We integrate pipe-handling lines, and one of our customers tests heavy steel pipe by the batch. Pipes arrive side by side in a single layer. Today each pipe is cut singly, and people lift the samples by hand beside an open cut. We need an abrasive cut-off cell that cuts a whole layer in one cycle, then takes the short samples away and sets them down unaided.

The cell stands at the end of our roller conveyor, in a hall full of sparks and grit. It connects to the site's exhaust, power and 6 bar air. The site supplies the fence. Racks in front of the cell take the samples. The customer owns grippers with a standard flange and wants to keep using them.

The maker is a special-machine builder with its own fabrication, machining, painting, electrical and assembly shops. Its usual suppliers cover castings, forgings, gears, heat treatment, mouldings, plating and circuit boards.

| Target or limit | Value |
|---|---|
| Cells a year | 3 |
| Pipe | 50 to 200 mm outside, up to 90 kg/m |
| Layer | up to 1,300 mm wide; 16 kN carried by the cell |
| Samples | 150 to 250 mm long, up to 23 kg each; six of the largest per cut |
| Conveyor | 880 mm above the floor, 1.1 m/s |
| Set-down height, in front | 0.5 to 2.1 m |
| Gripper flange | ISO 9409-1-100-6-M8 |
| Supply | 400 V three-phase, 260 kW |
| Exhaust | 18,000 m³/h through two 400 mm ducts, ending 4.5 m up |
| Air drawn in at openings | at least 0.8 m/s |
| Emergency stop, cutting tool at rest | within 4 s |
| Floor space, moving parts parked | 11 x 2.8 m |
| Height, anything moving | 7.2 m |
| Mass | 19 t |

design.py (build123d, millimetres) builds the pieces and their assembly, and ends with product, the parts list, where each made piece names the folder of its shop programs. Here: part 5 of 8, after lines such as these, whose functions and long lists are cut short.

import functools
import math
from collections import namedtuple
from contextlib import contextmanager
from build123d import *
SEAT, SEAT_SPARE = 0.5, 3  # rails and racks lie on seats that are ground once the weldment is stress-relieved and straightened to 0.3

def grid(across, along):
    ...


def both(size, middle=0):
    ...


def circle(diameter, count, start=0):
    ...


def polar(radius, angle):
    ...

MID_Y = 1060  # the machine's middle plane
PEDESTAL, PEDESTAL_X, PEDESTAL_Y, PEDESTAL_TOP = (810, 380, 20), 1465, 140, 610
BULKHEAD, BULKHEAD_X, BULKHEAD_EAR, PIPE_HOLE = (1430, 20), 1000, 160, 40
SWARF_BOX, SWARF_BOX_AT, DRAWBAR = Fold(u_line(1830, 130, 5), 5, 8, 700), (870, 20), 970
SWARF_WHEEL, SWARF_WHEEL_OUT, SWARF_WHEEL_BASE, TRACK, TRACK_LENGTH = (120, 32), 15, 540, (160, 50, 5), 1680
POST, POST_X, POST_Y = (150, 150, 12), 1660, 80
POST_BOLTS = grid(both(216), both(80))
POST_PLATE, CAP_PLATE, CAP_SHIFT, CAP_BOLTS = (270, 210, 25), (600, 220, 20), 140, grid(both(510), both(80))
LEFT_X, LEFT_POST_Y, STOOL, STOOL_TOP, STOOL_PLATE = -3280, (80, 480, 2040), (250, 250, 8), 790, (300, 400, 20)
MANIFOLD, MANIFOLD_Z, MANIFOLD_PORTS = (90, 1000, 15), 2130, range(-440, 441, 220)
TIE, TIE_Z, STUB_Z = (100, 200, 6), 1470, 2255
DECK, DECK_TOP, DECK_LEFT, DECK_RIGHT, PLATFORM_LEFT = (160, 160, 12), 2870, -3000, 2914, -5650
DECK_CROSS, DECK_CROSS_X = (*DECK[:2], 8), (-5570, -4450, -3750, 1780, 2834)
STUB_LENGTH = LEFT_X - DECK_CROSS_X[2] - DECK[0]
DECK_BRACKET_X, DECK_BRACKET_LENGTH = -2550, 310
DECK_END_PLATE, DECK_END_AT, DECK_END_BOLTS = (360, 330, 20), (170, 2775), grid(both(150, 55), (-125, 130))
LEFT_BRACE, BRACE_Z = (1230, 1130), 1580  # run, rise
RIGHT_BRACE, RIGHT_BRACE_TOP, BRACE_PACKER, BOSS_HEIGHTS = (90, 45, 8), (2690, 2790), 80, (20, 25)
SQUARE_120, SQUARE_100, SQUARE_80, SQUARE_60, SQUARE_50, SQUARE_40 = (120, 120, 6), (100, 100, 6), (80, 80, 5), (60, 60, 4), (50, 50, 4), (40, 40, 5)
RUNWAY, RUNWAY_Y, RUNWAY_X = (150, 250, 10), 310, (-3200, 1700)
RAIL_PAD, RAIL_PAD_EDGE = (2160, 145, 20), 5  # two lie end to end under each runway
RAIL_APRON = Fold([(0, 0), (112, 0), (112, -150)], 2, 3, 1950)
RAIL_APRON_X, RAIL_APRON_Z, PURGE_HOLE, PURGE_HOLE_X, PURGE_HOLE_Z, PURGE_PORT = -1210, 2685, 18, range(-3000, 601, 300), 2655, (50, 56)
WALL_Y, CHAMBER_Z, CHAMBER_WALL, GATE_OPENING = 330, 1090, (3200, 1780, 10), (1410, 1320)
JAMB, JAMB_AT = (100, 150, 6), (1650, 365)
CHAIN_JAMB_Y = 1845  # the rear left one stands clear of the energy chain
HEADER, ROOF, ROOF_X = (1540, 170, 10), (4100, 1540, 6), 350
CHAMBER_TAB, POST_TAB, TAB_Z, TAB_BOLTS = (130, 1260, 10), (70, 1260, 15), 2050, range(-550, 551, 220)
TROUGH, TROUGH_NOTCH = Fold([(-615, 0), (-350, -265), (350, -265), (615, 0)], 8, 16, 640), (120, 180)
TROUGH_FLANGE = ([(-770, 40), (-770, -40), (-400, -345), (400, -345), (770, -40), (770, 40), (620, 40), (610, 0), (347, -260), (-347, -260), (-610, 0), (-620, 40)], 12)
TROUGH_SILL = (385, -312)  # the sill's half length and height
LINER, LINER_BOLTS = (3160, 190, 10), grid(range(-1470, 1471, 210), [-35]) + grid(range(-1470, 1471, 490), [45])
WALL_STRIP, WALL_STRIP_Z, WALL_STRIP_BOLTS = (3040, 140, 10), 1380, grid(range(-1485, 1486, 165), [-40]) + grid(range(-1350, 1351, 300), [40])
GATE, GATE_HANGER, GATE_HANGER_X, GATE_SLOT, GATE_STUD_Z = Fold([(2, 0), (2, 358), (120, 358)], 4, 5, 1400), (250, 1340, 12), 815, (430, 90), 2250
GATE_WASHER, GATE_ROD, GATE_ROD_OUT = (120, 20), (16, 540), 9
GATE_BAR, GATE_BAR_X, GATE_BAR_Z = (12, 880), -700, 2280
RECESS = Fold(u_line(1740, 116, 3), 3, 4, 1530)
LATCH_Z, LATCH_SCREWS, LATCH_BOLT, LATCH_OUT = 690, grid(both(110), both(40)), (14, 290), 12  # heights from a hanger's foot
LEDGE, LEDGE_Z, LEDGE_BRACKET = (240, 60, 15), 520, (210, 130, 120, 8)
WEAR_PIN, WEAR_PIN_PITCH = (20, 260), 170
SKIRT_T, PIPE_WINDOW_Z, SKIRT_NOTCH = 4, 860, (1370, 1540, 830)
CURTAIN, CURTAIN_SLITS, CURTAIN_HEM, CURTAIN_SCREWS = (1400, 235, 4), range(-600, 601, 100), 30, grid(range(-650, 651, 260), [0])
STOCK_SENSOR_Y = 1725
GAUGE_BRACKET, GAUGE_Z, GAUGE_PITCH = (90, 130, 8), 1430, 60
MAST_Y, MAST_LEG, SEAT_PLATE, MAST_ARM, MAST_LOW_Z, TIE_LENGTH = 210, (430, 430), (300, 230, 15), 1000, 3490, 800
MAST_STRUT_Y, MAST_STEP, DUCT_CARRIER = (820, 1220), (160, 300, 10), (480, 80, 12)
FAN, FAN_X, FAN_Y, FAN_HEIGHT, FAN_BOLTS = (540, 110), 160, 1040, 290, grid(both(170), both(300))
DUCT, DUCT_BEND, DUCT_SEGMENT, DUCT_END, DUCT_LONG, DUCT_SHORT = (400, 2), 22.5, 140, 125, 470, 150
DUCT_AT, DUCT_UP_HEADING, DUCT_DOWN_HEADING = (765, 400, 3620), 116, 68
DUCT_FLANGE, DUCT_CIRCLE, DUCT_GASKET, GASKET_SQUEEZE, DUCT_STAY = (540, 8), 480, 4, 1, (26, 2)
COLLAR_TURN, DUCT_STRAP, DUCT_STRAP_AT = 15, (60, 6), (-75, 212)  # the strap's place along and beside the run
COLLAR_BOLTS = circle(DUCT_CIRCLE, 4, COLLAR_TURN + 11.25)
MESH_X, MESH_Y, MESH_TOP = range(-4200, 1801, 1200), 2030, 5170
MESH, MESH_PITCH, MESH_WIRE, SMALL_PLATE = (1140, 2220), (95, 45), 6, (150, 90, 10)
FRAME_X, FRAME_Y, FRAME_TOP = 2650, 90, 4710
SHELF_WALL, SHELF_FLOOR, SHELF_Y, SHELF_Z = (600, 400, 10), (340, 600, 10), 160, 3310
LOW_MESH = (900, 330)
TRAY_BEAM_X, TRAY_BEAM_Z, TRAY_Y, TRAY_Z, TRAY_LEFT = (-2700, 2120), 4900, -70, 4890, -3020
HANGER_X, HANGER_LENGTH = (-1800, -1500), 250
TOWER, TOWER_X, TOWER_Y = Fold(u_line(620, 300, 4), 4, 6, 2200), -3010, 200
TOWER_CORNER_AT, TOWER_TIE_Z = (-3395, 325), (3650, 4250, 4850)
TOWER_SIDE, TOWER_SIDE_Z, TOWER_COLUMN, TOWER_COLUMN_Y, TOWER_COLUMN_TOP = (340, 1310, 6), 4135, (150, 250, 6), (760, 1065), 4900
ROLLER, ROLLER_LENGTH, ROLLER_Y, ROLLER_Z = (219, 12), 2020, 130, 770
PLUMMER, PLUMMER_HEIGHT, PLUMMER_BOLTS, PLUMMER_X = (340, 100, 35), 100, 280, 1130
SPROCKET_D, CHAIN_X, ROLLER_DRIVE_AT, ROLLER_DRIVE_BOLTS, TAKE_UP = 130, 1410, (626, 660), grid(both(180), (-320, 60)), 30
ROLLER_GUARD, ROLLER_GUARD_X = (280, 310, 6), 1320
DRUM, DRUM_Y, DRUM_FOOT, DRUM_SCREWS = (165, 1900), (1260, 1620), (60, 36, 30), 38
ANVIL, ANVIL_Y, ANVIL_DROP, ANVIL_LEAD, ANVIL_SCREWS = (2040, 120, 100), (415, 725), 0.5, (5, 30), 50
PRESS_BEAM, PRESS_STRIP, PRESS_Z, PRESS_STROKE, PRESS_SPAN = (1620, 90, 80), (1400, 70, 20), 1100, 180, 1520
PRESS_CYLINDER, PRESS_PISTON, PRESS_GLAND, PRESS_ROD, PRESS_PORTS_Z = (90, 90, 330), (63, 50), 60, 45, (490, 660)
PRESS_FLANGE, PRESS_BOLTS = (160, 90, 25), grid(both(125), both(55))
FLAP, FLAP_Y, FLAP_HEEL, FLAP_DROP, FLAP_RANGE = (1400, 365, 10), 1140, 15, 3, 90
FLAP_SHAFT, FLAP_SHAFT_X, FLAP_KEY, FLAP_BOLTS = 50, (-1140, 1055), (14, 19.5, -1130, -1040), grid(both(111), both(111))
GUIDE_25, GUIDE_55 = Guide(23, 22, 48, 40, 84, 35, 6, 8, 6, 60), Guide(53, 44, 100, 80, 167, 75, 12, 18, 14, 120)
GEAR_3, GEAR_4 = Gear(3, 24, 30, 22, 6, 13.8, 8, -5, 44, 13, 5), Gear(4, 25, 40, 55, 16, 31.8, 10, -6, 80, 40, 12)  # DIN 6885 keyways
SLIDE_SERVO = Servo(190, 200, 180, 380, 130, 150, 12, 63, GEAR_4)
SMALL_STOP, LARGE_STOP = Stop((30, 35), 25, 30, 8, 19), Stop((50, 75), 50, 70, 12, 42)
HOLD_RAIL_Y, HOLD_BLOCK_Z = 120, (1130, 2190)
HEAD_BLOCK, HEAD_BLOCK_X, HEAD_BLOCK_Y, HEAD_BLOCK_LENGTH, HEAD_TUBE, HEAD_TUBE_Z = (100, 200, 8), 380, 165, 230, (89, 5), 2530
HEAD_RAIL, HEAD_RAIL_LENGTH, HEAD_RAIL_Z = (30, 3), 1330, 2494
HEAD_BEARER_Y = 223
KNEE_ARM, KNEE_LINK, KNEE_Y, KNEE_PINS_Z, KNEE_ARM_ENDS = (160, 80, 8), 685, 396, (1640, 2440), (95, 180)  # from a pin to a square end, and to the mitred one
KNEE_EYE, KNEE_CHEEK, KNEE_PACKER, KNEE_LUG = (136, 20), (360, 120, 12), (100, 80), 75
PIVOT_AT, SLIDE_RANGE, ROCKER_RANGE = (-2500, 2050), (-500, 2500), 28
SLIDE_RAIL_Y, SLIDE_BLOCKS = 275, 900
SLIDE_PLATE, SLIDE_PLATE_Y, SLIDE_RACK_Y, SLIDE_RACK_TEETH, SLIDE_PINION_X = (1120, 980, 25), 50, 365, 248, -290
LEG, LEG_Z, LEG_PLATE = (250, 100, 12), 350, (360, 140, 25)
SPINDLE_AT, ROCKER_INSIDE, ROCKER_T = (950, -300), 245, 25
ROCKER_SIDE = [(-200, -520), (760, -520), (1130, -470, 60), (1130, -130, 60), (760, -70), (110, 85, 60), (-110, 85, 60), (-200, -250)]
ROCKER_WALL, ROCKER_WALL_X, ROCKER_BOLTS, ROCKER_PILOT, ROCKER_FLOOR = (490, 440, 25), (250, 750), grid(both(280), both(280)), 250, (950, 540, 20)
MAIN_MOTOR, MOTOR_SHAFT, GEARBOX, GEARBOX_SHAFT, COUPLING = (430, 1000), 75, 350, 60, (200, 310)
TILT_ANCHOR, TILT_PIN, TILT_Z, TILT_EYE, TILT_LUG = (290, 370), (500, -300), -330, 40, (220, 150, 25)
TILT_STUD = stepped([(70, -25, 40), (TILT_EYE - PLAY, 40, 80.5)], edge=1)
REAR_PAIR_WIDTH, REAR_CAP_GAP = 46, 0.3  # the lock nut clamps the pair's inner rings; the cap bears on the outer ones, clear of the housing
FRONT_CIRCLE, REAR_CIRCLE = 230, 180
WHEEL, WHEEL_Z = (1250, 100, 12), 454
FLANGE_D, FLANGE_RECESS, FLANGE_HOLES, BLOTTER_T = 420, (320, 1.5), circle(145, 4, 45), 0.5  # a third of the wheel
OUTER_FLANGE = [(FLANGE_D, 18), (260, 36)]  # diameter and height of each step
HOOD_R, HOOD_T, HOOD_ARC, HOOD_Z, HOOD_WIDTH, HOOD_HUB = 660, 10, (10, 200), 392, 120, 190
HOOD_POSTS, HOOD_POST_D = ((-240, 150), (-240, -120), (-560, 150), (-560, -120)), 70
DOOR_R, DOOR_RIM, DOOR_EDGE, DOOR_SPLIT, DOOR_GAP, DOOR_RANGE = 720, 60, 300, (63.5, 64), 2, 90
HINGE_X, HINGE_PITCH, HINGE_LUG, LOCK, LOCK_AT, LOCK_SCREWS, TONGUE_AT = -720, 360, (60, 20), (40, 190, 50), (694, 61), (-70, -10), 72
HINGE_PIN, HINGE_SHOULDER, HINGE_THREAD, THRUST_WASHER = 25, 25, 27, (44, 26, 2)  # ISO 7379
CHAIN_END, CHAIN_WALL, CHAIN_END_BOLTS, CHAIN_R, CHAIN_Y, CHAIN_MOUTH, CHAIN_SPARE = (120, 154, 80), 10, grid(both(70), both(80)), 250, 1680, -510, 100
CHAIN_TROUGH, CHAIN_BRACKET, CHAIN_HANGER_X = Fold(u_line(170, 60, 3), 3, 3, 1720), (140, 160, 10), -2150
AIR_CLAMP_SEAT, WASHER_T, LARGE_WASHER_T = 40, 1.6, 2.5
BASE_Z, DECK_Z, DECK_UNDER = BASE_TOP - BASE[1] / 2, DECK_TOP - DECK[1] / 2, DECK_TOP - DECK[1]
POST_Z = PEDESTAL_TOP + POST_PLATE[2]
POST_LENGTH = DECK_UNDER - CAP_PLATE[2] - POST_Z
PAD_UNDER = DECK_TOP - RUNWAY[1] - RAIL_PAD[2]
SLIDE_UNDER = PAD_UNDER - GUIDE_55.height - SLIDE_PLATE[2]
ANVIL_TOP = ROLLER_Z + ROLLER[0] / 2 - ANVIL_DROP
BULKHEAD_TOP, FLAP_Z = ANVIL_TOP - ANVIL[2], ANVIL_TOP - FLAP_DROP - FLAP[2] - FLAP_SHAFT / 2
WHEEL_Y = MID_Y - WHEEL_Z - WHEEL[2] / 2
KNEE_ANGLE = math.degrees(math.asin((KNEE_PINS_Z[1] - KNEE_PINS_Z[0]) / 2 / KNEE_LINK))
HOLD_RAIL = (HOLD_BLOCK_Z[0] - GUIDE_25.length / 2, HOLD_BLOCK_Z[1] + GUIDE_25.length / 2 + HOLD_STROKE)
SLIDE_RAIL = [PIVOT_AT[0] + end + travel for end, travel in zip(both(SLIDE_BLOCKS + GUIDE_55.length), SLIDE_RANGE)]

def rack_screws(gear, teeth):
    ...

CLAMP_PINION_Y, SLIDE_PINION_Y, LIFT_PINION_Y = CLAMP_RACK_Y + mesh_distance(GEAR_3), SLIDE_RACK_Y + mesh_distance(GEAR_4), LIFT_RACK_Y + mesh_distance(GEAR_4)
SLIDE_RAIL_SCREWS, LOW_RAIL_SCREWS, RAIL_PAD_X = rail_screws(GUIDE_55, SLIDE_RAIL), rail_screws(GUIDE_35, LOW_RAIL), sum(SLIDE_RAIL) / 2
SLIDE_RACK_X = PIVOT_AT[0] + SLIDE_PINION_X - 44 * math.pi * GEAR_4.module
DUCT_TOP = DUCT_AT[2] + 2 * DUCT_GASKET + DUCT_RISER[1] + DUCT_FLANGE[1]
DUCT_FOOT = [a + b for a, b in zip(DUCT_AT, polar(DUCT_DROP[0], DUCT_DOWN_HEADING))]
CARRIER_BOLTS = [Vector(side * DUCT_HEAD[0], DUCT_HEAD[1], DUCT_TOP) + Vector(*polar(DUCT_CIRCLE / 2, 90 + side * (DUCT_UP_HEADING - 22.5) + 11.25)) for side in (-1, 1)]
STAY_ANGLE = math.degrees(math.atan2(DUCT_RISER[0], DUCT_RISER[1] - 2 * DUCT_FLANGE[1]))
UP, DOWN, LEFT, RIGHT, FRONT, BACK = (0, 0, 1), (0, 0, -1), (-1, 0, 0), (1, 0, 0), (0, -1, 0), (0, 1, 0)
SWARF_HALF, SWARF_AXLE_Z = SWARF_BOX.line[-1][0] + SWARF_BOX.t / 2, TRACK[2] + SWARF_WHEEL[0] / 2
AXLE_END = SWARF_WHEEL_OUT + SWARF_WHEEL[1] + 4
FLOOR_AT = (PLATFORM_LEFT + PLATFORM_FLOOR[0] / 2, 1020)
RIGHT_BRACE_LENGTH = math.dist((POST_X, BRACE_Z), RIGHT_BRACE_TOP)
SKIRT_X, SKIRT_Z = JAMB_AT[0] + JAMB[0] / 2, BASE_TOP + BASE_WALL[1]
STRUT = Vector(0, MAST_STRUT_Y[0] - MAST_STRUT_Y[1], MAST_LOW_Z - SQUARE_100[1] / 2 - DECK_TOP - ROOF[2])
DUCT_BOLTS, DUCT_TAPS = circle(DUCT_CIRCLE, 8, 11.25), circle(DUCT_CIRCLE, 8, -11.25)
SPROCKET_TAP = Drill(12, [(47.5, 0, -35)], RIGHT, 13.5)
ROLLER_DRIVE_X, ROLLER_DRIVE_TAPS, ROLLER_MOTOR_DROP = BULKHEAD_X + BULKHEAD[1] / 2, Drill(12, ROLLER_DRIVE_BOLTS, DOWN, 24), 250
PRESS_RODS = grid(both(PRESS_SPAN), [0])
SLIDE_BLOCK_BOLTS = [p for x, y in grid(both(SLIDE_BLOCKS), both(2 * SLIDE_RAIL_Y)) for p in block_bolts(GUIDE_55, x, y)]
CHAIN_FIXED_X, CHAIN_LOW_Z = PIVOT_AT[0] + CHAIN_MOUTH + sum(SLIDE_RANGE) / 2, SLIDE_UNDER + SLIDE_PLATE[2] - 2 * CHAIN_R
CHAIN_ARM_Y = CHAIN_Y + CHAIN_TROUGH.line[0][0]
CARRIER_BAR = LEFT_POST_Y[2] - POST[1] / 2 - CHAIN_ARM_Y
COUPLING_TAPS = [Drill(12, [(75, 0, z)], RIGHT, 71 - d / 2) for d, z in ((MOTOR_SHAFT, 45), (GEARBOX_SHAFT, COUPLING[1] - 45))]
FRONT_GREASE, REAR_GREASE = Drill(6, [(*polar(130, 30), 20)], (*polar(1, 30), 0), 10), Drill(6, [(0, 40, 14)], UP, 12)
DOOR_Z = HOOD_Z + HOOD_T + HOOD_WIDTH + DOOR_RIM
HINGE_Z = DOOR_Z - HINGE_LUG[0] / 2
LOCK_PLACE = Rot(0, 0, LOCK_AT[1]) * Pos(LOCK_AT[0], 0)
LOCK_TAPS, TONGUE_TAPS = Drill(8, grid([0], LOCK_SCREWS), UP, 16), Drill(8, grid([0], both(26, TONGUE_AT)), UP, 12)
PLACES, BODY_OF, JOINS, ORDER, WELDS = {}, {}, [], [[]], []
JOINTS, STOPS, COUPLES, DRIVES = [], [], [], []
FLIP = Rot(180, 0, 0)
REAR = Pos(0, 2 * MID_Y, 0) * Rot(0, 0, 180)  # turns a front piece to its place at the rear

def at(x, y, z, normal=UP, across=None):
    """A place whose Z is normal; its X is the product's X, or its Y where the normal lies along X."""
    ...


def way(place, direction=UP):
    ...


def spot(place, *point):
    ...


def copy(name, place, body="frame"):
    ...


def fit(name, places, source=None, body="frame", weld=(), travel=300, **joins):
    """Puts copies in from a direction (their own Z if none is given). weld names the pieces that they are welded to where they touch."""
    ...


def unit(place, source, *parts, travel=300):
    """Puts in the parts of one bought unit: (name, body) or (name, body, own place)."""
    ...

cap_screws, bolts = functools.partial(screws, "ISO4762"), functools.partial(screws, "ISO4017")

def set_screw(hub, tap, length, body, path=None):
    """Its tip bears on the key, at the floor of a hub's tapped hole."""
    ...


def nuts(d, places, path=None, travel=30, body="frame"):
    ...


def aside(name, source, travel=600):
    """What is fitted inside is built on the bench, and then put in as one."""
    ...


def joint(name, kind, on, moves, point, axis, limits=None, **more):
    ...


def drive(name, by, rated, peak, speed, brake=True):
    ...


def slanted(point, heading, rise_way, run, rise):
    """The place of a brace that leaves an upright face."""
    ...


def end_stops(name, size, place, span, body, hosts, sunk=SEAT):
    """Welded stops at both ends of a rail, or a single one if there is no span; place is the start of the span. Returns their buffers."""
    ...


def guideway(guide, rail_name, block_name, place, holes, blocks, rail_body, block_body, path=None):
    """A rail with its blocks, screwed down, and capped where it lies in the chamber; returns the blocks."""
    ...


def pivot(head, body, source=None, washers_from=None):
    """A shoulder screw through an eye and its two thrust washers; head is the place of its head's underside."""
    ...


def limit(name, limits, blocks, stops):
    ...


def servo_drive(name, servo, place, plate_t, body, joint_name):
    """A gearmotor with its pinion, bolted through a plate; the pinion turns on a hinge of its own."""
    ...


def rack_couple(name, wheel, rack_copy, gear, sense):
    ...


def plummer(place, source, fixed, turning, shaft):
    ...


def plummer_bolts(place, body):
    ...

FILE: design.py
def lay_rollers():
    for body, turn in (("roller", Pos()), ("rear roller", REAR)):
        motor, fast = turn * at(ROLLER_DRIVE_X, *ROLLER_DRIVE_AT, RIGHT), body + " motor"
        with aside(body + " drive", [way(motor) * 100, (0, 0, 600)]):
            parts = unit(motor, UP, ("Roller gearmotor", "frame"), ("Roller gearmotor shaft", fast))
            small = fit("Sprocket", turn * at(CHAIN_X, *ROLLER_DRIVE_AT, RIGHT), body=fast)
            set_screw(PLACES["Sprocket"][-1], SPROCKET_TAP, 16, fast)
        seat = motor * Pos(0, 0, -BULKHEAD[1] - LARGE_WASHER_T)
        fit("Large washer", [seat * Pos(*p) for p in ROLLER_DRIVE_BOLTS], way(motor, DOWN), travel=30)
        cap_screws(12, 40, seat, ROLLER_DRIVE_BOLTS, under=True)
        ends = [turn * at(side * ROLLER_LENGTH / 2, ROLLER_Y, ROLLER_Z, (side, 0, 0), (0, side, 0)) for side in (-1, 1)]
        seats = [end * Pos(0, 0, PLUMMER_X - ROLLER_LENGTH / 2) for end in ends]
        with aside(body, UP):
            shell = fit("Roller tube", ends[0] * FLIP, UP, body)
            stubs = [fit(name, end, body=body, weld=[fit("Roller disc", end * Pos(0, 0, -33), body=body, weld=[shell])]) for name, end in zip(("Idle stub", "Roller stub"), ends)]
            for seat, stub in zip(seats, stubs):
                plummer(seat, way(seat), "frame", body, stub)
            fit("Roller key", ends[1], way(ends[1], RIGHT), body)
            large = fit("Sprocket", turn * at(CHAIN_X, ROLLER_Y, ROLLER_Z, RIGHT), body=body)
            set_screw(PLACES["Sprocket"][-1], SPROCKET_TAP, 16, body)
        for seat in seats:
            plummer_bolts(seat, "frame")
        chain = copy("Roller chain", turn * at(CHAIN_X, ROLLER_Y, ROLLER_Z, RIGHT, (0, ROLLER_DRIVE_AT[0] - ROLLER_Y, ROLLER_DRIVE_AT[1] - ROLLER_Z)))
        ORDER[-1].append({"put": [chain], "in_place": "opened"})
        joint(body, "hinge", "frame", body, spot(turn, 0, ROLLER_Y, ROLLER_Z), LEFT)
        joint(fast, "hinge", "frame", fast, spot(turn, CHAIN_X, *ROLLER_DRIVE_AT), LEFT)
        COUPLES.append({"follows": fast, "drive": body, "between": [small, large], "belt": chain})
        drive(body, parts, 380, 760, 580)
    for body, y in zip(("first drum", "second drum"), DRUM_Y):
        place = at(0, y, BULKHEAD_TOP + DRUM_FOOT[1] / 2, RIGHT)
        parts = unit(place, UP, ("Drum axle", "frame"), ("Drum shell", body))
        cap_screws(10, 55, at(0, y, BULKHEAD_TOP + DRUM_FOOT[1]), grid(both(2 * BULKHEAD_X), both(DRUM_SCREWS)))
        joint(body, "hinge", "frame", body, place.position, LEFT)
        drive(body, parts, 105, 210, 770)


def lay_table():
    hinge = at(0, FLAP_Y, FLAP_Z, RIGHT)
    with aside("flap", UP):
        shaft = fit("Flap shaft", hinge, UP, "flap")
        fit("Flap", at(0, FLAP_Y + FLAP_HEEL - FLAP[1] / 2, FLAP_Z + FLAP_SHAFT / 2), body="flap", weld=[shaft])
        fit("Flap key", hinge, BACK, "flap")
    for side, names in ((1, ("Flap bearing", "Flap bearing ring")), (-1, ("Flap actuator", "Flap actuator hub"))):
        place = at(side * ROLLER_DRIVE_X, FLAP_Y, FLAP_Z, (side, 0, 0))
        parts = unit(place, way(place), *zip(names, ("frame", "flap")), travel=200)
        cap_screws(14, 45, place * Pos(0, 0, 20), FLAP_BOLTS, travel=260)
    joint("flap", "hinge", "frame", "flap", hinge.position, RIGHT, (0, FLAP_RANGE))
    drive("flap", parts, 1200, 1900, 90)
    fit("Grommet", [at(-ROLLER_DRIVE_X, y, z, LEFT) for y, z in grid(ANVIL_Y, PRESS_PORTS_Z)], travel=40, press="Bulkhead-1")
    for body, y in zip(("front press", "rear press"), ANVIL_Y):
        table, beam_place = at(0, y, BULKHEAD_TOP), at(0, y, PRESS_Z + PRESS_STRIP[2])
        with aside(body + " anvil", UP):
            fit("Anvil", table)
            for point in PRESS_RODS:
                cylinder = unit(table * Pos(*point), DOWN, ("Press cylinder", "frame"), ("Press rod", body), travel=400)
                cap_screws(12, 40, table * Pos(*point, -PRESS_FLANGE[2]), PRESS_BOLTS, under=True)
        cap_screws(12, 120, at(0, y, ANVIL_TOP), grid(both(2 * BULKHEAD_X), both(ANVIL_SCREWS)))
        with aside(body, UP):
            fit("Press strip", at(0, y, PRESS_Z), DOWN, body, glue=fit("Press beam", beam_place, body=body))
        cap_screws(20, 90, beam_place * Pos(0, 0, PRESS_BEAM[2] - 20), PRESS_RODS, body)
        joint(body, "slide", "frame", body, beam_place.position, DOWN, (0, PRESS_STROKE))
        limit(body, (0, PRESS_STROKE), cylinder[1:] * 2, cylinder[:1] * 2)
        drive(body, cylinder, 30000, 48000, 100)  # both cylinders pull, at 100 and 160 bar; one is named


def lay_skirts():
    front = at(0, WALL_Y + SKIRT_T, 0, FRONT)
    fit("Side skirt", [front, REAR * front], UP, weld=["Base wall"], travel=700)
    fit("End skirt", [at(x, MID_Y, 0, RIGHT) for x in (-SKIRT_X, SKIRT_X - SKIRT_T)], UP, weld=["Side skirt"], travel=700)


def lay_swarf_box():
    body, (y, z), length = "swarf box", SWARF_BOX_AT, SWARF_BOX.length
    start, rear = y - SWARF_WHEEL_BASE / 2 - SWARF_WHEEL[0] / 2 - SMALL_STOP.buffer - SMALL_STOP.length, y + length / 2 + SWARF_BOX.t
    joint(body, "slide", "frame", body, (0, y, SWARF_AXLE_Z), BACK, (0, TRACK_LENGTH + SWARF_WHEEL[0]), comes_out=True)
    for side in (-1, 1):
        place = at(side * (SWARF_HALF + AXLE_END + 1 + TRACK[2]), start, TRACK[0] / 2, BACK, (0, 0, -side))
        track, face = fit("Swarf track", place, DOWN, weld=["Base cross beam", "Rear base beam"]), place * Pos(side * (TRACK[0] / 2 - SWARF_AXLE_Z), TRACK[2], SMALL_STOP.length)
        fit("Small stop", face * Pos(0, SMALL_STOP.section[1] / 2, -SMALL_STOP.length), FRONT, weld=[track])
        end = fit("Small buffer", face * Pos(0, SMALL_STOP.at), travel=30)
    with aside(body, BACK, 2200):
        box = fit("Swarf box", at(0, y + length / 2, z, FRONT), UP, body)
        middle = z + SWARF_BOX.line[0][1] / 2
        fit("Swarf box end", [at(0, y + side * length / 2, middle, (0, side, 0), (-side, 0, 0)) for side in (-1, 1)], body=body, weld=[box])
        fit("Drawbar", at(0, rear, middle, BACK), body=body, weld=["Swarf box end"])
        fit("Wear pin", at(-WEAR_PIN[1] / 2, rear + DRAWBAR + WEAR_PIN[0] / 2, middle, RIGHT), BACK, body, ["Drawbar"])
        for k, (axle_y, side) in enumerate(grid(both(SWARF_WHEEL_BASE, y)[::-1], (-1, 1)), 1):
            place, turning = at(side * SWARF_HALF, axle_y, SWARF_AXLE_Z, (side, 0, 0)), f"swarf wheel {k}"
            wheel = unit(place, way(place), ("Swarf axle", body), ("Swarf wheel", turning), travel=50)[1]
            nuts(16, place * FLIP * Pos(0, 0, SWARF_BOX.t), body=body)
            joint(turning, "hinge", body, turning, spot(place, 0, 0, SWARF_WHEEL_OUT), LEFT)
    limit(body, [0], [wheel], [end])


TAB_Y = POST_Y + POST[1] / 2 + POST_TAB[0] / 2
TAB_X = JAMB_AT[0] + JAMB[0] / 2 - 2 * CHAMBER_TAB[2]
BRACE_Y = -20
HOLD_RAILS = [at(side * (POST_X - POST[0] / 2 + SEAT), HOLD_RAIL_Y, HOLD_RAIL[0], UP, (0, side, 0)) for side in (-1, 1)]
HOLD_STOPS, GUIDE_POSTS = [], ["Left guide post", "Right guide post"]
MANIFOLD_PLACE = at(LEFT_X, LEFT_POST_Y[1] - POST[1] / 2, MANIFOLD_Z, FRONT)
GAUGE_PLACE = at(LEFT_X, WHEEL_Y, GAUGE_Z, LEFT)


def lay_posts():
    for row, turn in (("front", Pos()), ("rear", REAR)):
        for side, rail_place in zip((-1, 1), HOLD_RAILS):
            foot = turn * at(side * POST_X, POST_Y, PEDESTAL_TOP)
            right = foot.position.X > 0
            with aside(f"{row} {'right' if right else 'left'} post", UP):
                fit("Post plate", foot)
                post = fit(GUIDE_POSTS[right] if row == "front" else "Post", foot * Pos(0, 0, POST_PLATE[2]), weld=["Post plate"])
                fit("Cap plate", turn * at(side * (POST_X - CAP_SHIFT), POST_Y, POST_Z + POST_LENGTH), weld=[post])
                if right:
                    fit("High boss", turn * at(side * POST_X, POST_Y - POST[1] / 2, BRACE_Z, FRONT), weld=[post])
                    fit("Post tab", at(TAB_X - POST_TAB[2], spot(turn, 0, TAB_Y, 0).Y, TAB_Z, RIGHT), weld=[post])
                if row == "front":
                    HOLD_STOPS.append(end_stops("Small", SMALL_STOP, rail_place, HOLD_RAIL, "frame", [post]))
            bolts(20, 45, foot * Pos(0, 0, POST_PLATE[2]), POST_BOLTS)
    for name, rows in (("left ladder", LEFT_POST_Y[:2]), ("far left post", LEFT_POST_Y[2:])):
        with aside(name, UP):
            for y in rows:
                if y == LEFT_POST_Y[1]:
                    fit("Post tie", at(LEFT_X, POST_Y + POST[1] / 2, TIE_Z, BACK), weld=["Left post"])
                post = fit("Left post", at(LEFT_X, y, STOOL_TOP + POST_PLATE[2]), BACK, weld=["Post tie"])
                fit("Post plate", at(LEFT_X, y, STOOL_TOP), DOWN, weld=[post])
                fit("Post plate", at(LEFT_X, y, DECK_UNDER - POST_PLATE[2], UP, BACK if y == LEFT_POST_Y[1] else RIGHT), weld=[post])
                if y == LEFT_POST_Y[1]:
                    fit("Post tie", at(LEFT_X, y + POST[1] / 2, STUB_Z, BACK), weld=[post])
                    fit("Regulator strip", MANIFOLD_PLACE, RIGHT, weld=[post])
                    fit("Gauge bracket", GAUGE_PLACE, BACK, weld=[post])
        for y in rows:
            bolts(20, 45, at(LEFT_X, y, STOOL_TOP + POST_PLATE[2]), POST_BOLTS)


SLIDE_RAILS = [at(SLIDE_RAIL[0], y, PAD_UNDER, RIGHT, FRONT) for y in both(2 * SLIDE_RAIL_Y, MID_Y)]
SLIDE_STOPS = []

def lay_deck():
    rows, long_beams, runways = (POST_Y, 2 * MID_Y - POST_Y), ["Deck beam", "Platform beam"], ["Runway"]
    with aside("deck", UP, 2500):
        fit("Left cross beam", at(LEFT_X, DECK[0], DECK_Z, BACK), UP)
        fit("Platform beam", [at(PLATFORM_LEFT, y, DECK_Z, RIGHT) for y in rows], UP, weld=["Left cross beam"])
        fit("Deck beam", [at(DECK_LEFT, y, DECK_Z, RIGHT) for y in rows], UP, weld=["Platform beam"])
        fit("Deck cross beam", [at(x, DECK[0], DECK_Z, BACK) for x in DECK_CROSS_X], UP, weld=long_beams)
        for side, y in zip((-1, 1), both(2 * RUNWAY_Y, MID_Y)):
            fit("Runway", at(RUNWAY_X[0], y, DECK_TOP - RUNWAY[1] / 2, RIGHT), UP, weld=["Left cross beam", "Deck cross beam"])
            caps = [at(RUNWAY_X[0], y, DECK_UNDER - SMALL_PLATE[1] / 2, LEFT), at(FAN_X, y + side * RUNWAY[0] / 2, DECK_TOP - SQUARE_120[1] / 2, (0, side, 0))]
            fit("Small plate", caps, weld=runways, travel=100)
        fit("Purge duct", at(FAN_X, MID_Y - RUNWAY_Y + RUNWAY[0] / 2, DECK_TOP - SQUARE_120[1] / 2, BACK), UP, weld=runways)
        fit("Box stub", [at(DECK_CROSS_X[2] + DECK[0] / 2, y, DECK_TOP - RUNWAY[1] / 2, RIGHT) for y in both(2 * RUNWAY_Y, MID_Y)], UP, weld=["Left cross beam", "Deck cross beam"])
        fit("Deck stub", [at(-DECK_CROSS_X[3], DECK[0], DECK_Z, BACK), REAR * at(DECK_CROSS_X[3], DECK[0], DECK_Z, BACK)], UP, weld=["Deck beam", *runways])
        for side, rail_place in zip((-1, 1), SLIDE_RAILS):
            pad = at(RAIL_PAD_X, MID_Y + side * RUNWAY_Y, PAD_UNDER + RAIL_PAD[2], DOWN, (side, 0, 0))
            halves = [fit("Rail pad", pad * Pos(x, 0), weld=[*runways, "Box stub"]) for x in (0, -RAIL_PAD[0])]
            SLIDE_STOPS.append(end_stops("Large", LARGE_STOP, rail_place, SLIDE_RAIL, "frame", halves, 0))
            for out in (-1, 1):
                apron = at(RAIL_APRON_X, MID_Y + side * RUNWAY_Y + out * RUNWAY[0] / 2, RAIL_APRON_Z, (out, 0, 0), (0, out, 0))
                for z in (0, -RAIL_APRON.length):
                    fit("Rail apron", apron * Pos(0, 0, z), (0, out, 0), weld=runways, travel=100)
        fit("Deck end plate", at(DECK_RIGHT, *DECK_END_AT, RIGHT), weld=["Deck beam", "Deck cross beam"])
        fit("Platform floor", at(*FLOOR_AT, DECK_TOP), weld=["Platform beam", "Deck cross beam"])
        fit("Deck bracket", at(DECK_BRACKET_X, SQUARE_100[0] / 2, DECK_UNDER - SQUARE_100[1] / 2, RIGHT), DOWN, weld=["Deck beam"])
        jambs = [*grid(both(2 * JAMB_AT[0]), JAMB_AT[1:]), (-JAMB_AT[0], CHAIN_JAMB_Y), (JAMB_AT[0], 2 * MID_Y - JAMB_AT[1])]
        fit("Jamb", [at(*point, CHAMBER_Z) for point in jambs], DOWN, weld=["Deck cross beam", "Deck stub"])
        fit("Front wall", at(0, WALL_Y + CHAMBER_WALL[2], CHAMBER_Z, FRONT), DOWN, weld=["Jamb"], travel=1900)
        fit("Low boss", [at(x, WALL_Y + CHAMBER_WALL[2], GATE_STUD_Z, BACK) for x in both(2 * GATE_HANGER_X)], weld=["Front wall"])
        fit("Rear wall", at(0, 2 * MID_Y - WALL_Y, CHAMBER_Z + CHAMBER_WALL[1] / 2, FRONT), DOWN, weld=["Jamb"], travel=1900)
        end = JAMB_AT[0] + JAMB[0] / 2
        fit("Header", at(end, MID_Y, DECK_UNDER - HEADER[1] / 2, RIGHT), weld=["Jamb"])
        fit("Trough flange", at(end, MID_Y, CHAMBER_Z, RIGHT), weld=["Jamb"])
        fit("Trough", at(end - TROUGH.length, MID_Y, CHAMBER_Z, RIGHT), LEFT, weld=["Trough flange"])
        face, (half, low) = end + TROUGH_FLANGE[1], TROUGH_SILL
        for side in (-1, 1):
            corner = (face + SQUARE_60[0] / 2, MID_Y + side * half, CHAMBER_Z + low)
            for rib in (at(*corner, (0, -side, 0), UP), at(*corner, (0, side, 1), (0, -side, 1))):
                fit("Trough rib", rib, RIGHT, weld=["Trough flange", "Trough rib"])
            fit("Ledge", at(*spot(rib, SQUARE_60[0] / 2, 0, half), UP, BACK) * Pos(side * 40, 0), RIGHT, weld=["Trough flange"])
        fit("Recess", at(0, WALL_Y + CHAMBER_WALL[2] + RECESS.line[0][1], DECK_TOP - RECESS.length, UP, LEFT), weld=["Front wall"], travel=1600)
        fit("Gate bar", at(GATE_BAR_X, WALL_Y + CHAMBER_WALL[2] + RECESS.line[0][1] - RECESS.t - GATE_BAR[0] / 2, GATE_BAR_Z, RIGHT), FRONT, weld=["Recess"])
        fit("Roof", at(ROOF_X, MID_Y, DECK_TOP), weld=["Front wall", "Rear wall", *runways])
        fit("Head block", [at(side * HEAD_BLOCK_X, HEAD_BLOCK_Y, DECK_UNDER - HEAD_BLOCK_LENGTH, UP, (side, 0, 0)) for side in (-1, 1)], DOWN, weld=["Deck beam"])
        for name, y, z in (("Head bar", HEAD_BEARER_Y, KNEE_PINS_Z[1] + KNEE_LUG + KNEE_PACKER[1] + SQUARE_60[1] / 2), ("Head bar", 108, DECK_UNDER - 32), ("Head tube", 122, HEAD_TUBE_Z)):
            fit(name, at(HEAD_BLOCK[0] / 2 - HEAD_BLOCK_X, y, z, RIGHT), FRONT, weld=["Head block"])
        knee_fork(KNEE_PINS[2], UP, "frame", "Head bar")
        fit("Head rail", at(-HEAD_RAIL_LENGTH / 2, HEAD_BLOCK_Y + (HEAD_BLOCK[1] + HEAD_RAIL[0]) / 2, HEAD_RAIL_Z, RIGHT), DOWN, weld=["Head block"])
        strip = at(0, 2 * MID_Y - WALL_Y + WALL_STRIP[2], WALL_STRIP_Z, FRONT)
        fit("Wall strip", strip, BACK)
        bolts(10, 20, strip * Pos(0, 0, WALL_STRIP[2] + CHAMBER_WALL[2]), WALL_STRIP_BOLTS)
    for x, y in grid(both(2 * (POST_X - CAP_SHIFT)), rows):
        cap_screws(12, 40, at(x, y, DECK_UNDER - CAP_PLATE[2]), CAP_BOLTS, under=True)
    for y in LEFT_POST_Y:
        bolts(20, 45, at(LEFT_X, y, DECK_UNDER - POST_PLATE[2], UP, BACK if y == LEFT_POST_Y[1] else RIGHT), POST_BOLTS, under=True)
    fit("Platform brace", [slanted((LEFT_X - POST[0] / 2, y, BRACE_Z), LEFT, UP, *LEFT_BRACE) for y in rows], (-1, 0, -1), weld=["Left post", "Platform beam"])
    along = (RIGHT_BRACE_TOP[0] - POST_X, 0, RIGHT_BRACE_TOP[1] - BRACE_Z)
    for face, y, out in ((0, BRACE_Y, FRONT), (2 * MID_Y, 2 * MID_Y - BRACE_Y, BACK)):
        fit("Low boss", at(RIGHT_BRACE_TOP[0], face, RIGHT_BRACE_TOP[1], out), weld=["Deck beam"])
        fit("Deck brace", at(POST_X, y, BRACE_Z, along, tuple(Vector(out).cross(Vector(along)))), out)
        bolts(16, 25, at(POST_X, y + out[1] * RIGHT_BRACE[2], BRACE_Z, out, along), grid((0, RIGHT_BRACE_LENGTH), [0]))
    for y, inward in ((TAB_Y + 35, BACK), (2 * MID_Y - TAB_Y - 35, FRONT)):
        tab = at(TAB_X, y, TAB_Z, RIGHT, inward)
        fit("Chamber tab", tab, weld=["Jamb"])
        bolts(12, 25, tab * Pos(0, 0, CHAMBER_TAB[2]), grid([-35], TAB_BOLTS), travel=1000)
    liner = at(0, 2 * MID_Y - WALL_Y - CHAMBER_WALL[2], CHAMBER_Z + LINER[1] / 2, FRONT)
    fit("Liner", liner, [(0, -40, 0), (0, 0, 300), (0, -300, 0), (4000, 0, 0)])
    bolts(10, 20, liner * Pos(0, 0, LINER[2]), LINER_BOLTS)
    curtain = at(0, 2 * MID_Y - WALL_Y, CHAMBER_Z + CURTAIN_HEM / 2, BACK, LEFT)
    fit("Spark curtain", curtain)
    fit("Washer", [curtain * Pos(*point, CURTAIN[2]) for point in CURTAIN_SCREWS], travel=20)
    bolts(6, 12, curtain * Pos(0, 0, CURTAIN[2] + WASHER_T), CURTAIN_SCREWS)
    hangers = [at(x, WALL_Y, CHAMBER_Z + 10, FRONT) for x in both(2 * GATE_HANGER_X)]
    with aside("gate", FRONT, 800):  # set by hand and clamped, so it is listed with the frame
        fit("Gate", at(-GATE.length / 2, WALL_Y, CHAMBER_Z + 10, RIGHT))
        fit("Gate hanger", hangers, weld=["Gate"])
        for face in (hanger * Pos(0, 0, GATE_HANGER[2]) for hanger in hangers):
            fit("Ledge", face * at(0, LEDGE_Z, LEDGE[1] / 2, BACK), FRONT, weld=["Gate hanger"])
            fit("Ledge bracket", face * Pos(0, LEDGE_Z + LEDGE[2]), weld=["Gate hanger"])
            fit("Guard plate", face * Pos(0, ROLLER_GUARD[1] / 2 + 7), weld=["Gate hanger"])
            (d, length), out = WEAR_PIN, ROLLER_GUARD[2] + WEAR_PIN[0] / 2
            fit("Wear pin", [face * at(-length / 2, length + 2 * d, out, RIGHT), *[face * at(x, d, out, BACK) for x in both(WEAR_PIN_PITCH)]], FRONT, weld=["Guard plate"])
    fit("Gate rod", [h * at(0, GATE_HANGER[1] + GATE_ROD[1], GATE_ROD_OUT, BACK) for h in hangers], weld=["Gate hanger"], travel=GATE_ROD[1])
    for x in both(2 * GATE_HANGER_X):
        nuts(GATE_ROD[0], at(x, WALL_Y - GATE_ROD_OUT, DECK_TOP + ROOF[2]), travel=130)
        seat = at(x, WALL_Y - GATE_HANGER[2], GATE_STUD_Z, FRONT)
        fit("Gate washer", seat)
        bolts(16, 60, seat * Pos(0, 0, GATE_WASHER[1]))
        latch = at(x, WALL_Y - GATE_HANGER[2], CHAMBER_Z + 10 + LATCH_Z, FRONT, (x, 0, 0))
        fit("Small stop", at(spot(latch, GATE_HANGER[0] / 2 + 25, 0, 0).X, WALL_Y, latch.position.Z - (LATCH_BOLT[0] + SMALL_STOP.section[1]) / 2 - 1, FRONT), weld=["Front wall"])
        fit("Gate latch", latch)
        bolts(6, 12, latch * Pos(0, 0, 5), LATCH_SCREWS)


def duct(place, count, middle):
    """An S of mitred segments from a flange; returns the last segment and the place of its mouth, Z inward."""
    last = fit("Duct end", place, weld=[fit("Duct flange", place)])
    place = place * Pos(0, 0, DUCT_END) * Rot(0, DUCT_BEND, 0)
    bend = [("Duct segment", DUCT_SEGMENT, 0)] * count
    for name, length, twist in [*bend, (*middle, 180), *bend]:
        last = fit(name, place, weld=[last])
        place = place * Pos(0, 0, length) * Rot(0, 0, twist) * Rot(0, DUCT_BEND, 0)
    mouth = place * Pos(0, 0, DUCT_END) * FLIP
    return fit("Duct end", mouth, way(place), weld=[last]), mouth


def lay_top():
    half = SQUARE_100[0] / 2
    for side, name in ((-1, "left"), (1, "right")):
        heading = lambda angle: (side * polar(1, angle)[0], polar(1, angle)[1], 0)
        x, y, z = side * DUCT_AT[0], *DUCT_AT[1:]
        riser = at(x, y, z + DUCT_GASKET, UP, heading(DUCT_UP_HEADING))
        collar, run = at(side * DUCT_FOOT[0], DUCT_FOOT[1], DECK_TOP + ROOF[2]), Vector(heading(DUCT_DOWN_HEADING))
        with aside(f"{name} lower duct", UP):
            last = duct(at(x, y, z, DOWN, tuple(run)), 3, ("Short duct", DUCT_SHORT))[0]
            PLACES["Duct flange"][-1] = riser * Pos(0, 0, -DUCT_GASKET) * FLIP
            ends = [f"Duct flange-{len(PLACES['Duct flange'])}", fit("Duct flange", collar * Rot(0, 0, COLLAR_TURN), DOWN, weld=[last])]
            strap = at(x, y, z - DUCT_FLANGE[1], tuple(run.cross(Vector(UP))), tuple(run)) * Pos(DUCT_STRAP_AT[0], 0, side * DUCT_STRAP_AT[1] - DUCT_STRAP[1] / 2)
            fit("Duct strap", strap, way(strap) * side, weld=ends)
        for point in COLLAR_BOLTS:
            bolts(8, 20, collar * Pos(0, 0, DUCT_FLANGE[1]), [point])
        fit("Duct gasket", riser * Pos(0, 0, -DUCT_GASKET - GASKET_SQUEEZE / 2))
        with aside(f"{name} upper duct", UP):
            last, mouth = duct(riser, 2, ("Long duct", DUCT_LONG))
            fit("Duct flange", mouth, UP, weld=[last])
            for across in both(DUCT_CIRCLE):
                fit("Duct stay", riser * Pos(0, across, DUCT_FLANGE[1]) * Rot(0, STAY_ANGLE, 0), way(riser, (0, across / abs(across), 0)), weld=[f"Duct flange-{len(PLACES['Duct flange']) - k}" for k in (0, 1)])
        for point in DUCT_TAPS:
            bolts(8, 20, riser * Pos(0, 0, -DUCT_GASKET - DUCT_FLANGE[1]), [point], under=True)
        fit("Duct gasket", mouth * Pos(0, 0, -DUCT_GASKET - GASKET_SQUEEZE / 2), UP)
        fit("Duct flange", mouth * Pos(0, 0, -DUCT_GASKET) * FLIP)  # the plant's exhaust is welded to this one
        bolts(8, 20, mouth * Pos(0, 0, -DUCT_GASKET - DUCT_FLANGE[1]), DUCT_TAPS, under=True)
    fit("Frame tube", at(0, MAST_Y, DUCT_TOP - FRAME_TOP + DECK_TOP), weld=["Deck beam"])
    foot_top = DECK_TOP + SEAT_PLATE[2]
    for side in (-1, 1):
        fit("Seat plate", at(side * (half + MAST_LEG[0]), MAST_Y - 45, DECK_TOP), weld=["Deck beam"])
        fit("Mast leg", slanted((side * half, MAST_Y, foot_top + MAST_LEG[1]), (side, 0, 0), DOWN, *MAST_LEG), FRONT, weld=["Frame tube", "Seat plate"])
    fit("Tie tube", at(0, MAST_Y + half, MAST_LOW_Z, BACK), weld=["Frame tube"])
    fit("Mast strut", at(0, MAST_STRUT_Y[1], DECK_TOP + ROOF[2], tuple(STRUT), (0, -STRUT.Z, STRUT.Y)), LEFT, weld=["Tie tube", "Roof"], travel=200)
    fit("Step plate", at(0, MAST_Y + half + MAST_STEP[1] / 2, MAST_LOW_Z + 90), BACK, weld=["Frame tube"])
    fit("Mast arm", at(0, MAST_Y + half, DUCT_TOP - half, BACK), weld=["Frame tube"])
    left, right = CARRIER_BOLTS
    fit("Duct carrier", at(*(left + right) / 2, UP, tuple(right - left)), weld=["Mast arm"])
    bolts(8, 20, Pos(0, 0, DUCT_CARRIER[2]), [tuple(point) for point in CARRIER_BOLTS])
    fit("Mast head", at(0, MAST_Y + half + SQUARE_80[0] / 2, DUCT_TOP), weld=["Mast arm"])
    fit("Purge fan", at(FAN_X, FAN_Y, DECK_TOP + ROOF[2]), BACK, travel=1000)
    bolts(8, 20, at(FAN_X, FAN_Y, DECK_TOP + ROOF[2] + 10), FAN_BOLTS)
    from_inside = [(0, 0, -500), (0, -200, 0), (5000, 0, 0)]
    fit("Sensor", at(0, STOCK_SENSOR_Y, DECK_TOP + ROOF[2]))  # looks down at the pipe
    fit("Socket nut", at(0, STOCK_SENSOR_Y, DECK_TOP, DOWN), from_inside)
    fit("Small plate", [at(x, MESH_Y, DECK_TOP) for x in MESH_X], weld=["Deck beam", "Platform beam"])
    fit("Mesh post", [at(x, MESH_Y, DECK_TOP + SMALL_PLATE[2]) for x in MESH_X], weld=["Small plate"])
    fit("Mesh rail", at(MESH_X[0], MESH_Y, MESH_TOP - SQUARE_60[1] / 2, RIGHT), UP, weld=["Mesh post"])
    fit("Mesh panel", [at(x + MESH_X.step / 2, MESH_Y, MESH_TOP - SQUARE_60[1] - MESH[1] / 2, BACK) for x in MESH_X[:-1]], weld=["Mesh post"])
    fit("Frame tube", [at(FRAME_X, y, DECK_TOP) for y in (FRAME_Y, 2 * MID_Y - FRAME_Y)], weld=["Deck beam"])
    fit("Frame tube", at(FRAME_X, FRAME_Y + half, FRAME_TOP - half, BACK), UP, weld=["Frame tube"])
    fit("Frame rail", at(FRAME_X, FRAME_Y + half, DECK_TOP + 10 + LOW_MESH[1] + SQUARE_40[1] / 2, BACK), RIGHT, weld=["Frame tube"])
    fit("Low mesh", at(FRAME_X, FRAME_Y + half + LOW_MESH[0] / 2, DECK_TOP + 10 + LOW_MESH[1] / 2, RIGHT), LEFT, weld=["Frame tube", "Frame rail"])
    fit("Shelf floor", at(FRAME_X + half - SHELF_FLOOR[0] / 2, SHELF_Y, SHELF_Z), LEFT, weld=["Frame tube"])
    fit("Shelf wall", [at(x, SHELF_Y, SHELF_Z + SHELF_WALL[1] / 2, out) for x, out in ((FRAME_X + half, RIGHT), (FRAME_X + half - SHELF_FLOOR[0], LEFT))], weld=["Shelf floor", "Frame tube"])
    fit("Tower post", at(-FRAME_X, MAST_Y, DECK_UNDER), weld=["Deck beam"])
    fit("Tower panel", at(TOWER_X, TOWER_Y, DECK_TOP), UP, weld=["Tower post", "Left cross beam"])
    fit("Tower side", at(half - FRAME_X - 16, MAST_Y + half + TOWER_SIDE[0] / 2, TOWER_SIDE_Z, RIGHT), weld=["Tower post"])
    fit("Tower column", [at(LEFT_X, y, DECK_TOP) for y in TOWER_COLUMN_Y], weld=["Left cross beam"])
    fit("Tie tube", [at(LEFT_X + TOWER_COLUMN[0] / 2 + half, TOWER_Y + TOWER.t, z, BACK) for z in TOWER_TIE_Z], RIGHT, weld=["Tower panel", "Tower column"], travel=100)
    corner = at(*TOWER_CORNER_AT, DECK_TOP + STUB_LENGTH)
    fit("Box stub", corner * FLIP, UP, weld=["Left cross beam", "Tower panel"])
    fit("Seat plate", corner * Pos((TOWER_COLUMN[0] - SEAT_PLATE[1]) / 2, 0) * Rot(0, 0, 90), LEFT, weld=["Box stub"])
    fit("Tower column", corner * Pos(0, 0, SEAT_PLATE[2]), LEFT, weld=["Seat plate", "Tower panel"])
    fit("Seat plate", corner * Pos(0, 0, SEAT_PLATE[2] + TOWER_COLUMN_TOP - DECK_TOP) * Rot(0, 0, 90), weld=["Tower column"])
    fit("Tray beam", at(TRAY_BEAM_X[0], MAST_Y, TRAY_BEAM_Z, RIGHT), FRONT, weld=["Tower post", "Mast head"])
    fit("Hanger", [at(x, MAST_Y, TRAY_BEAM_Z - half - HANGER_LENGTH) for x in HANGER_X], DOWN, weld=["Tray beam"])
    fit("Carrier bar", at((sum(HANGER_X) - CARRIER_BAR) / 2, MAST_Y, TRAY_BEAM_Z - half - HANGER_LENGTH - SQUARE_60[1] / 2, RIGHT), DOWN, weld=["Hanger"])


CUTTER = at(PIVOT_AT[0], MID_Y, PIVOT_AT[1], FRONT)
SPINDLE_PLACE = CUTTER * Pos(*SPINDLE_AT)
MOTOR_PLACE = CUTTER * at(ROCKER_WALL_X[0], SPINDLE_AT[1], 0, RIGHT, DOWN)
TILT_PLACE = CUTTER * at(*TILT_ANCHOR, TILT_Z, UP, (TILT_PIN[0] - TILT_ANCHOR[0], TILT_PIN[1] - TILT_ANCHOR[1], 0))
SLIDE_SERVO_PLACE = at(PIVOT_AT[0] + SLIDE_PINION_X, MID_Y + SLIDE_PINION_Y, SLIDE_UNDER, UP, FRONT)
ROCKER_FACE = ROCKER_INSIDE + ROCKER_T
CHAIN_ENDS = [at(x + CHAIN_END[0] / 2, CHAIN_Y, z) for x, z in ((CHAIN_FIXED_X, CHAIN_LOW_Z), (PIVOT_AT[0] + CHAIN_MOUTH, CHAIN_LOW_Z + 2 * CHAIN_R))]
LOCK_SEAT = SPINDLE_PLACE * Pos(0, 0, DOOR_Z) * LOCK_PLACE


def lay_rocker(pivots):
    """The rocker on the bench: weldment, drive line, spindle, hood and wheel."""
    body, along = "rocker", lambda z: SPINDLE_PLACE * Pos(0, 0, z)
    fit("Rocker floor", CUTTER * at(ROCKER_SIDE[0][0] + ROCKER_FLOOR[0] / 2, ROCKER_SIDE[0][1], 0, FRONT), UP, body)
    fit("Rocker wall", [CUTTER * at(x, SPINDLE_AT[1], 0, RIGHT, DOWN) for x in ROCKER_WALL_X], UP, body, ["Rocker floor"])
    fit("Rocker front", CUTTER * Pos(0, 0, ROCKER_INSIDE), FRONT, body, ["Rocker floor", "Rocker wall"])
    fit("Rocker rear", CUTTER * Pos(0, 0, -ROCKER_FACE), BACK, body, ["Rocker floor", "Rocker wall"])
    shaft = fit("Pivot shaft", CUTTER, FRONT, body, ["Rocker front", "Rocker rear"], 800)
    fit("Tilt stud", CUTTER * at(*TILT_PIN, -ROCKER_FACE, DOWN), body=body, weld=["Rocker rear"])
    fit("Hood post", [along(ROCKER_FACE) * Pos(*p) for p in HOOD_POSTS], body=body, weld=["Rocker front"])
    for place, out in zip(pivots, (BACK, FRONT)):
        plummer(place, out, "slide", body, shaft)
    gearbox, coupling = CUTTER * at(SPINDLE_AT[0] - GEARBOX / 2, SPINDLE_AT[1], 0, LEFT, DOWN), MOTOR_PLACE * Pos(0, 0, 80)
    with aside("gear head", RIGHT, 900):
        _, fast, slow = unit(gearbox, UP, ("Gearbox", body), ("Gearbox input", "main motor"), ("Gearbox output", "spindle", SPINDLE_PLACE))
        fit("Coupling", coupling, LEFT, "main motor")
        set_screw(coupling, COUPLING_TAPS[1], 16, "main motor")
    bolts(20, 45, gearbox * Pos(0, 0, ROCKER_T), ROCKER_BOLTS, body)
    motor = unit(MOTOR_PLACE, LEFT, ("Main motor", body), ("Main motor shaft", "main motor"), travel=1000)
    set_screw(coupling, COUPLING_TAPS[0], 16, "main motor", [(0, 60, 0), (0, 0, 700)])
    bolts(20, 45, MOTOR_PLACE * Pos(0, 0, ROCKER_T), ROCKER_BOLTS, body)
    tail = along(-ROCKER_FACE) * FLIP
    for name, place, z in (("Front", along(ROCKER_FACE), -7), ("Rear", tail, -14)):
        with aside(f"{name.lower()} housing", way(place)):
            fit(f"{name} seal", place * Pos(0, 0, z) * FLIP, body=body, travel=40, press=fit(f"{name} housing", place, body=body))
    with aside("spindle", FRONT, 900):
        spindle = fit("Spindle", SPINDLE_PLACE, UP, "spindle")
        ring = unit(along(ROCKER_FACE + 30), BACK, ("Front bearing inner", "spindle"), ("Front bearing outer", body), travel=750)[0]
        fit("Spindle key", SPINDLE_PLACE, RIGHT, "spindle")
    JOINS.extend([inner, spindle, "press"] for inner in (ring, unit(tail, BACK, ("Rear bearing inner", "spindle"), ("Rear bearing outer", body))[0]))
    fit("Lock nut", tail * Pos(0, 0, REAR_PAIR_WIDTH), body="spindle")
    cap = fit("Rear cap", tail * Pos(0, 0, 80), body=body)
    cap_screws(12, 120, tail * Pos(0, 0, 94), circle(REAR_CIRCLE, 6), body)
    fit("Sealing cap", tail * Pos(0, 0, 86), body=body, press=cap)
    with aside("front cap", FRONT):
        fit("Nose seal", along(ROCKER_FACE + 93), body=body, travel=40, press=fit("Front cap", along(ROCKER_FACE + 90), body=body))
    cap_screws(12, 120, along(ROCKER_FACE + 104), circle(FRONT_CIRCLE, 6), body)
    fit("Grease nipple", [place * at(*tap.points[0], tap.normal, Plane((0, 0, 0), z_dir=tap.normal).x_dir) for place, tap in ((along(ROCKER_FACE), FRONT_GREASE), (tail * Pos(0, 0, 80), REAR_GREASE))], body=body, travel=20)
    for side in (-1, 1):
        fit("Flange key", SPINDLE_PLACE * Rot(0, 0, 90 - 90 * side), [(20 * side, 0, 0), (0, -400, 0)], "spindle")
    hinges = [along(HINGE_Z) * at(HINGE_X, y, 0, BACK) for y in both(HINGE_PITCH)]  # each on top of its fixed lug
    with aside("hood", FRONT):
        fit("Hood back", along(HOOD_Z), body=body)
        band = fit("Hood band", along(HOOD_Z + HOOD_T), body=body, weld=["Hood back"])
        lug = fit("Hood lug", [hinge * FLIP for hinge in hinges], FRONT, body, ["Hood back"])
        fit("Cheek rim", along(DOOR_Z - DOOR_RIM), body=body, weld=[band])
        fit("Hood cheek", along(DOOR_Z), body=body, weld=["Cheek rim"])
    bolts(20, 45, along(HOOD_Z + HOOD_T), HOOD_POSTS, body)
    z = WHEEL_Z + WHEEL[2] + BLOTTER_T
    fit("Inner flange", along(WHEEL_Z - BLOTTER_T) * FLIP, FRONT, "spindle")
    fit("Cutting wheel", along(WHEEL_Z), [(0, z + 8 - DOOR_Z, 0), (0, 0, -700), (0, -300, 0)], "spindle")
    fit("Outer flange", along(z), body="spindle")
    fit("Wheel nut", along(z + OUTER_FLANGE[-1][1]), body="spindle")
    with aside("hood door", FRONT):
        door = fit("Hood door", along(DOOR_Z), body="hood door")
        rim = fit("Door rim", along(DOOR_Z - DOOR_RIM), BACK, "hood door", [door])
        fit("Door lug", [hinge * Pos(0, 0, THRUST_WASHER[2]) for hinge in hinges], BACK, "hood door", [door])
    for hinge in hinges:
        pivot(hinge * Pos(0, 0, HINGE_SHOULDER), body, washers_from=LEFT)
    lock = unit(LOCK_SEAT, way(LOCK_SEAT, RIGHT), ("Guard lock", body), ("Lock tongue", "hood door"), travel=100)
    for taps, carrier in ((LOCK_TAPS, body), (TONGUE_TAPS, "hood door")):
        bolts(taps.d, 20, LOCK_SEAT * Pos(0, 0, HOOD_T), taps.points, carrier)
    joint("hood door", "hinge", body, "hood door", hinges[0].position, DOWN, (0, DOOR_RANGE), after={"slide": SLIDE_RANGE[0]}, holds_by=lock)
    limit("hood door", (0, DOOR_RANGE), (rim, door), (band, lug))
    joint("spindle", "hinge", body, "spindle", SPINDLE_PLACE.position, BACK)  # the leading rim runs down: it presses the pipe on the anvils and throws the sparks into the base
    joint("main motor", "hinge", body, "main motor", MOTOR_PLACE.position, RIGHT)
    COUPLES.append({"follows": "main motor", "drive": "spindle", "ratio": 1.5, "between": [fast, slow], "unit": True})
    drive("spindle", motor, 1340, 2000, 9160, False)  # 100 m/s on a new wheel; the inverter speeds it up as the wheel wears

def lay_cutter():
    joint("slide", "slide", "frame", "slide", (PIVOT_AT[0], MID_Y, PAD_UNDER), RIGHT, SLIDE_RANGE)
    joint("rocker", "hinge", "slide", "rocker", CUTTER.position, BACK, (0, ROCKER_RANGE), after={"slide": 1500})  # lowered only between the bulkheads
    for place in SLIDE_RAILS:
        blocks = guideway(GUIDE_55, "Slide rail", "Slide block", place, SLIDE_RAIL_SCREWS, both(SLIDE_BLOCKS, PIVOT_AT[0] - SLIDE_RAIL[0]), "frame", "slide", [(0, 0, -120), (7000, 0, 0)])
    limit("slide", SLIDE_RANGE, blocks, SLIDE_STOPS[1])
    teeth = fit("Slide rack", at(SLIDE_RACK_X, MID_Y + SLIDE_RACK_Y, PAD_UNDER - GEAR_4.width / 2, RIGHT), DOWN)
    cap_screws(10, 55, at(SLIDE_RACK_X, MID_Y + SLIDE_RACK_Y + GEAR_4.screw_at, PAD_UNDER - GEAR_4.width), grid(rack_screws(GEAR_4, SLIDE_RACK_TEETH), [0]), under=True)
    anchor = CUTTER * at(*TILT_ANCHOR, -ROCKER_FACE, DOWN)
    with aside("slide", DOWN):
        fit("Slide plate", at(PIVOT_AT[0], MID_Y + SLIDE_PLATE_Y, SLIDE_UNDER), body="slide")
        feet = [at(PIVOT_AT[0], y, PIVOT_AT[1] + PLUMMER_HEIGHT) for y in both(2 * LEG_Z, MID_Y)]
        fit("Slide leg", [foot * Pos(0, 0, LEG_PLATE[2]) for foot in feet], DOWN, "slide", ["Slide plate"])
        fit("Leg plate", feet, DOWN, "slide", ["Slide leg"])
        fit("Tilt lug", CUTTER * Pos(*TILT_ANCHOR, -ROCKER_FACE), DOWN, "slide", ["Slide plate"])
        fit("Tilt stud", anchor, body="slide", weld=["Tilt lug"])
        fit("Chain bracket", CHAIN_ENDS[1] * FLIP, BACK, "slide", ["Slide plate"])
        parts, wheel = servo_drive("Slide servo", SLIDE_SERVO, SLIDE_SERVO_PLACE, SLIDE_PLATE[2], "slide", "slide")
    cap_screws(12, 40, at(PIVOT_AT[0], MID_Y, SLIDE_UNDER), SLIDE_BLOCK_BOLTS, "slide", under=True)
    rack_couple("slide", wheel, teeth, GEAR_4, -1)
    drive("slide", parts, 11000, 22000, 550)
    pivots = [CUTTER * Pos(0, 0, z) * Rot(0, 0, 180) for z in both(2 * LEG_Z)]
    with aside("rocker", [(0, 0, -60), (7000, 0, 0)]):
        lay_rocker(pivots)
    for place in pivots:
        plummer_bolts(place, "slide")
    cylinder = unit(TILT_PLACE, BACK, ("Tilt cylinder", "tilt cylinder"), ("Tilt rod", "tilt rod"), travel=150)
    for point, body in ((TILT_ANCHOR, "slide"), (TILT_PIN, "rocker")):
        end = CUTTER * at(*point, -ROCKER_FACE - max(z for r, z in TILT_STUD), DOWN)
        fit("Stud washer", end, body=body, travel=50)
        bolts(12, 25, end * Pos(0, 0, 6), body=body)
    joint("tilt cylinder", "hinge", "slide", "tilt cylinder", TILT_PLACE.position, BACK)
    joint("tilt rod", "slide", "tilt cylinder", "tilt rod", TILT_PLACE.position, way(TILT_PLACE, RIGHT))
    drive("rocker", cylinder, 9000, 14700, 15)  # at 100 and 160 bar on the rod side; the piston side is relieved at 100. Its brake is the holding valve
    fit("Tie tube", at(CHAIN_HANGER_X, LEFT_POST_Y[2] + (SQUARE_100[1] - POST[1]) / 2, DECK_UNDER, DOWN), weld=["Deck beam"])
    fit("Carrier bar", [at(x, CHAIN_ARM_Y, CHAIN_LOW_Z - CHAIN_TROUGH.t - SQUARE_60[1] / 2, BACK) for x in (LEFT_X, CHAIN_HANGER_X)], DOWN, weld=["Left post", "Tie tube"])
    fit("Chain trough", at(CHAIN_FIXED_X + CHAIN_END[0] - CHAIN_TROUGH.length, CHAIN_Y, CHAIN_LOW_Z - CHAIN_TROUGH.t, RIGHT), LEFT, weld=["Carrier bar"], travel=2000)
    for place, body, t in zip(CHAIN_ENDS, ("frame", "slide"), (CHAIN_TROUGH.t, CHAIN_BRACKET[2])):
        fit("Energy chain end", place, [(0, 0, 70), (0, 700, 0)], body)
        bolts(8, 20, place * Pos(0, 0, -t), CHAIN_END_BOLTS, body, under=True)


KNEE_PINS = [Vector(0, KNEE_Y, KNEE_PINS_Z[0]), Vector(polar(KNEE_LINK, KNEE_ANGLE)[0], KNEE_Y, sum(KNEE_PINS_Z) / 2), Vector(0, KNEE_Y, KNEE_PINS_Z[1])]
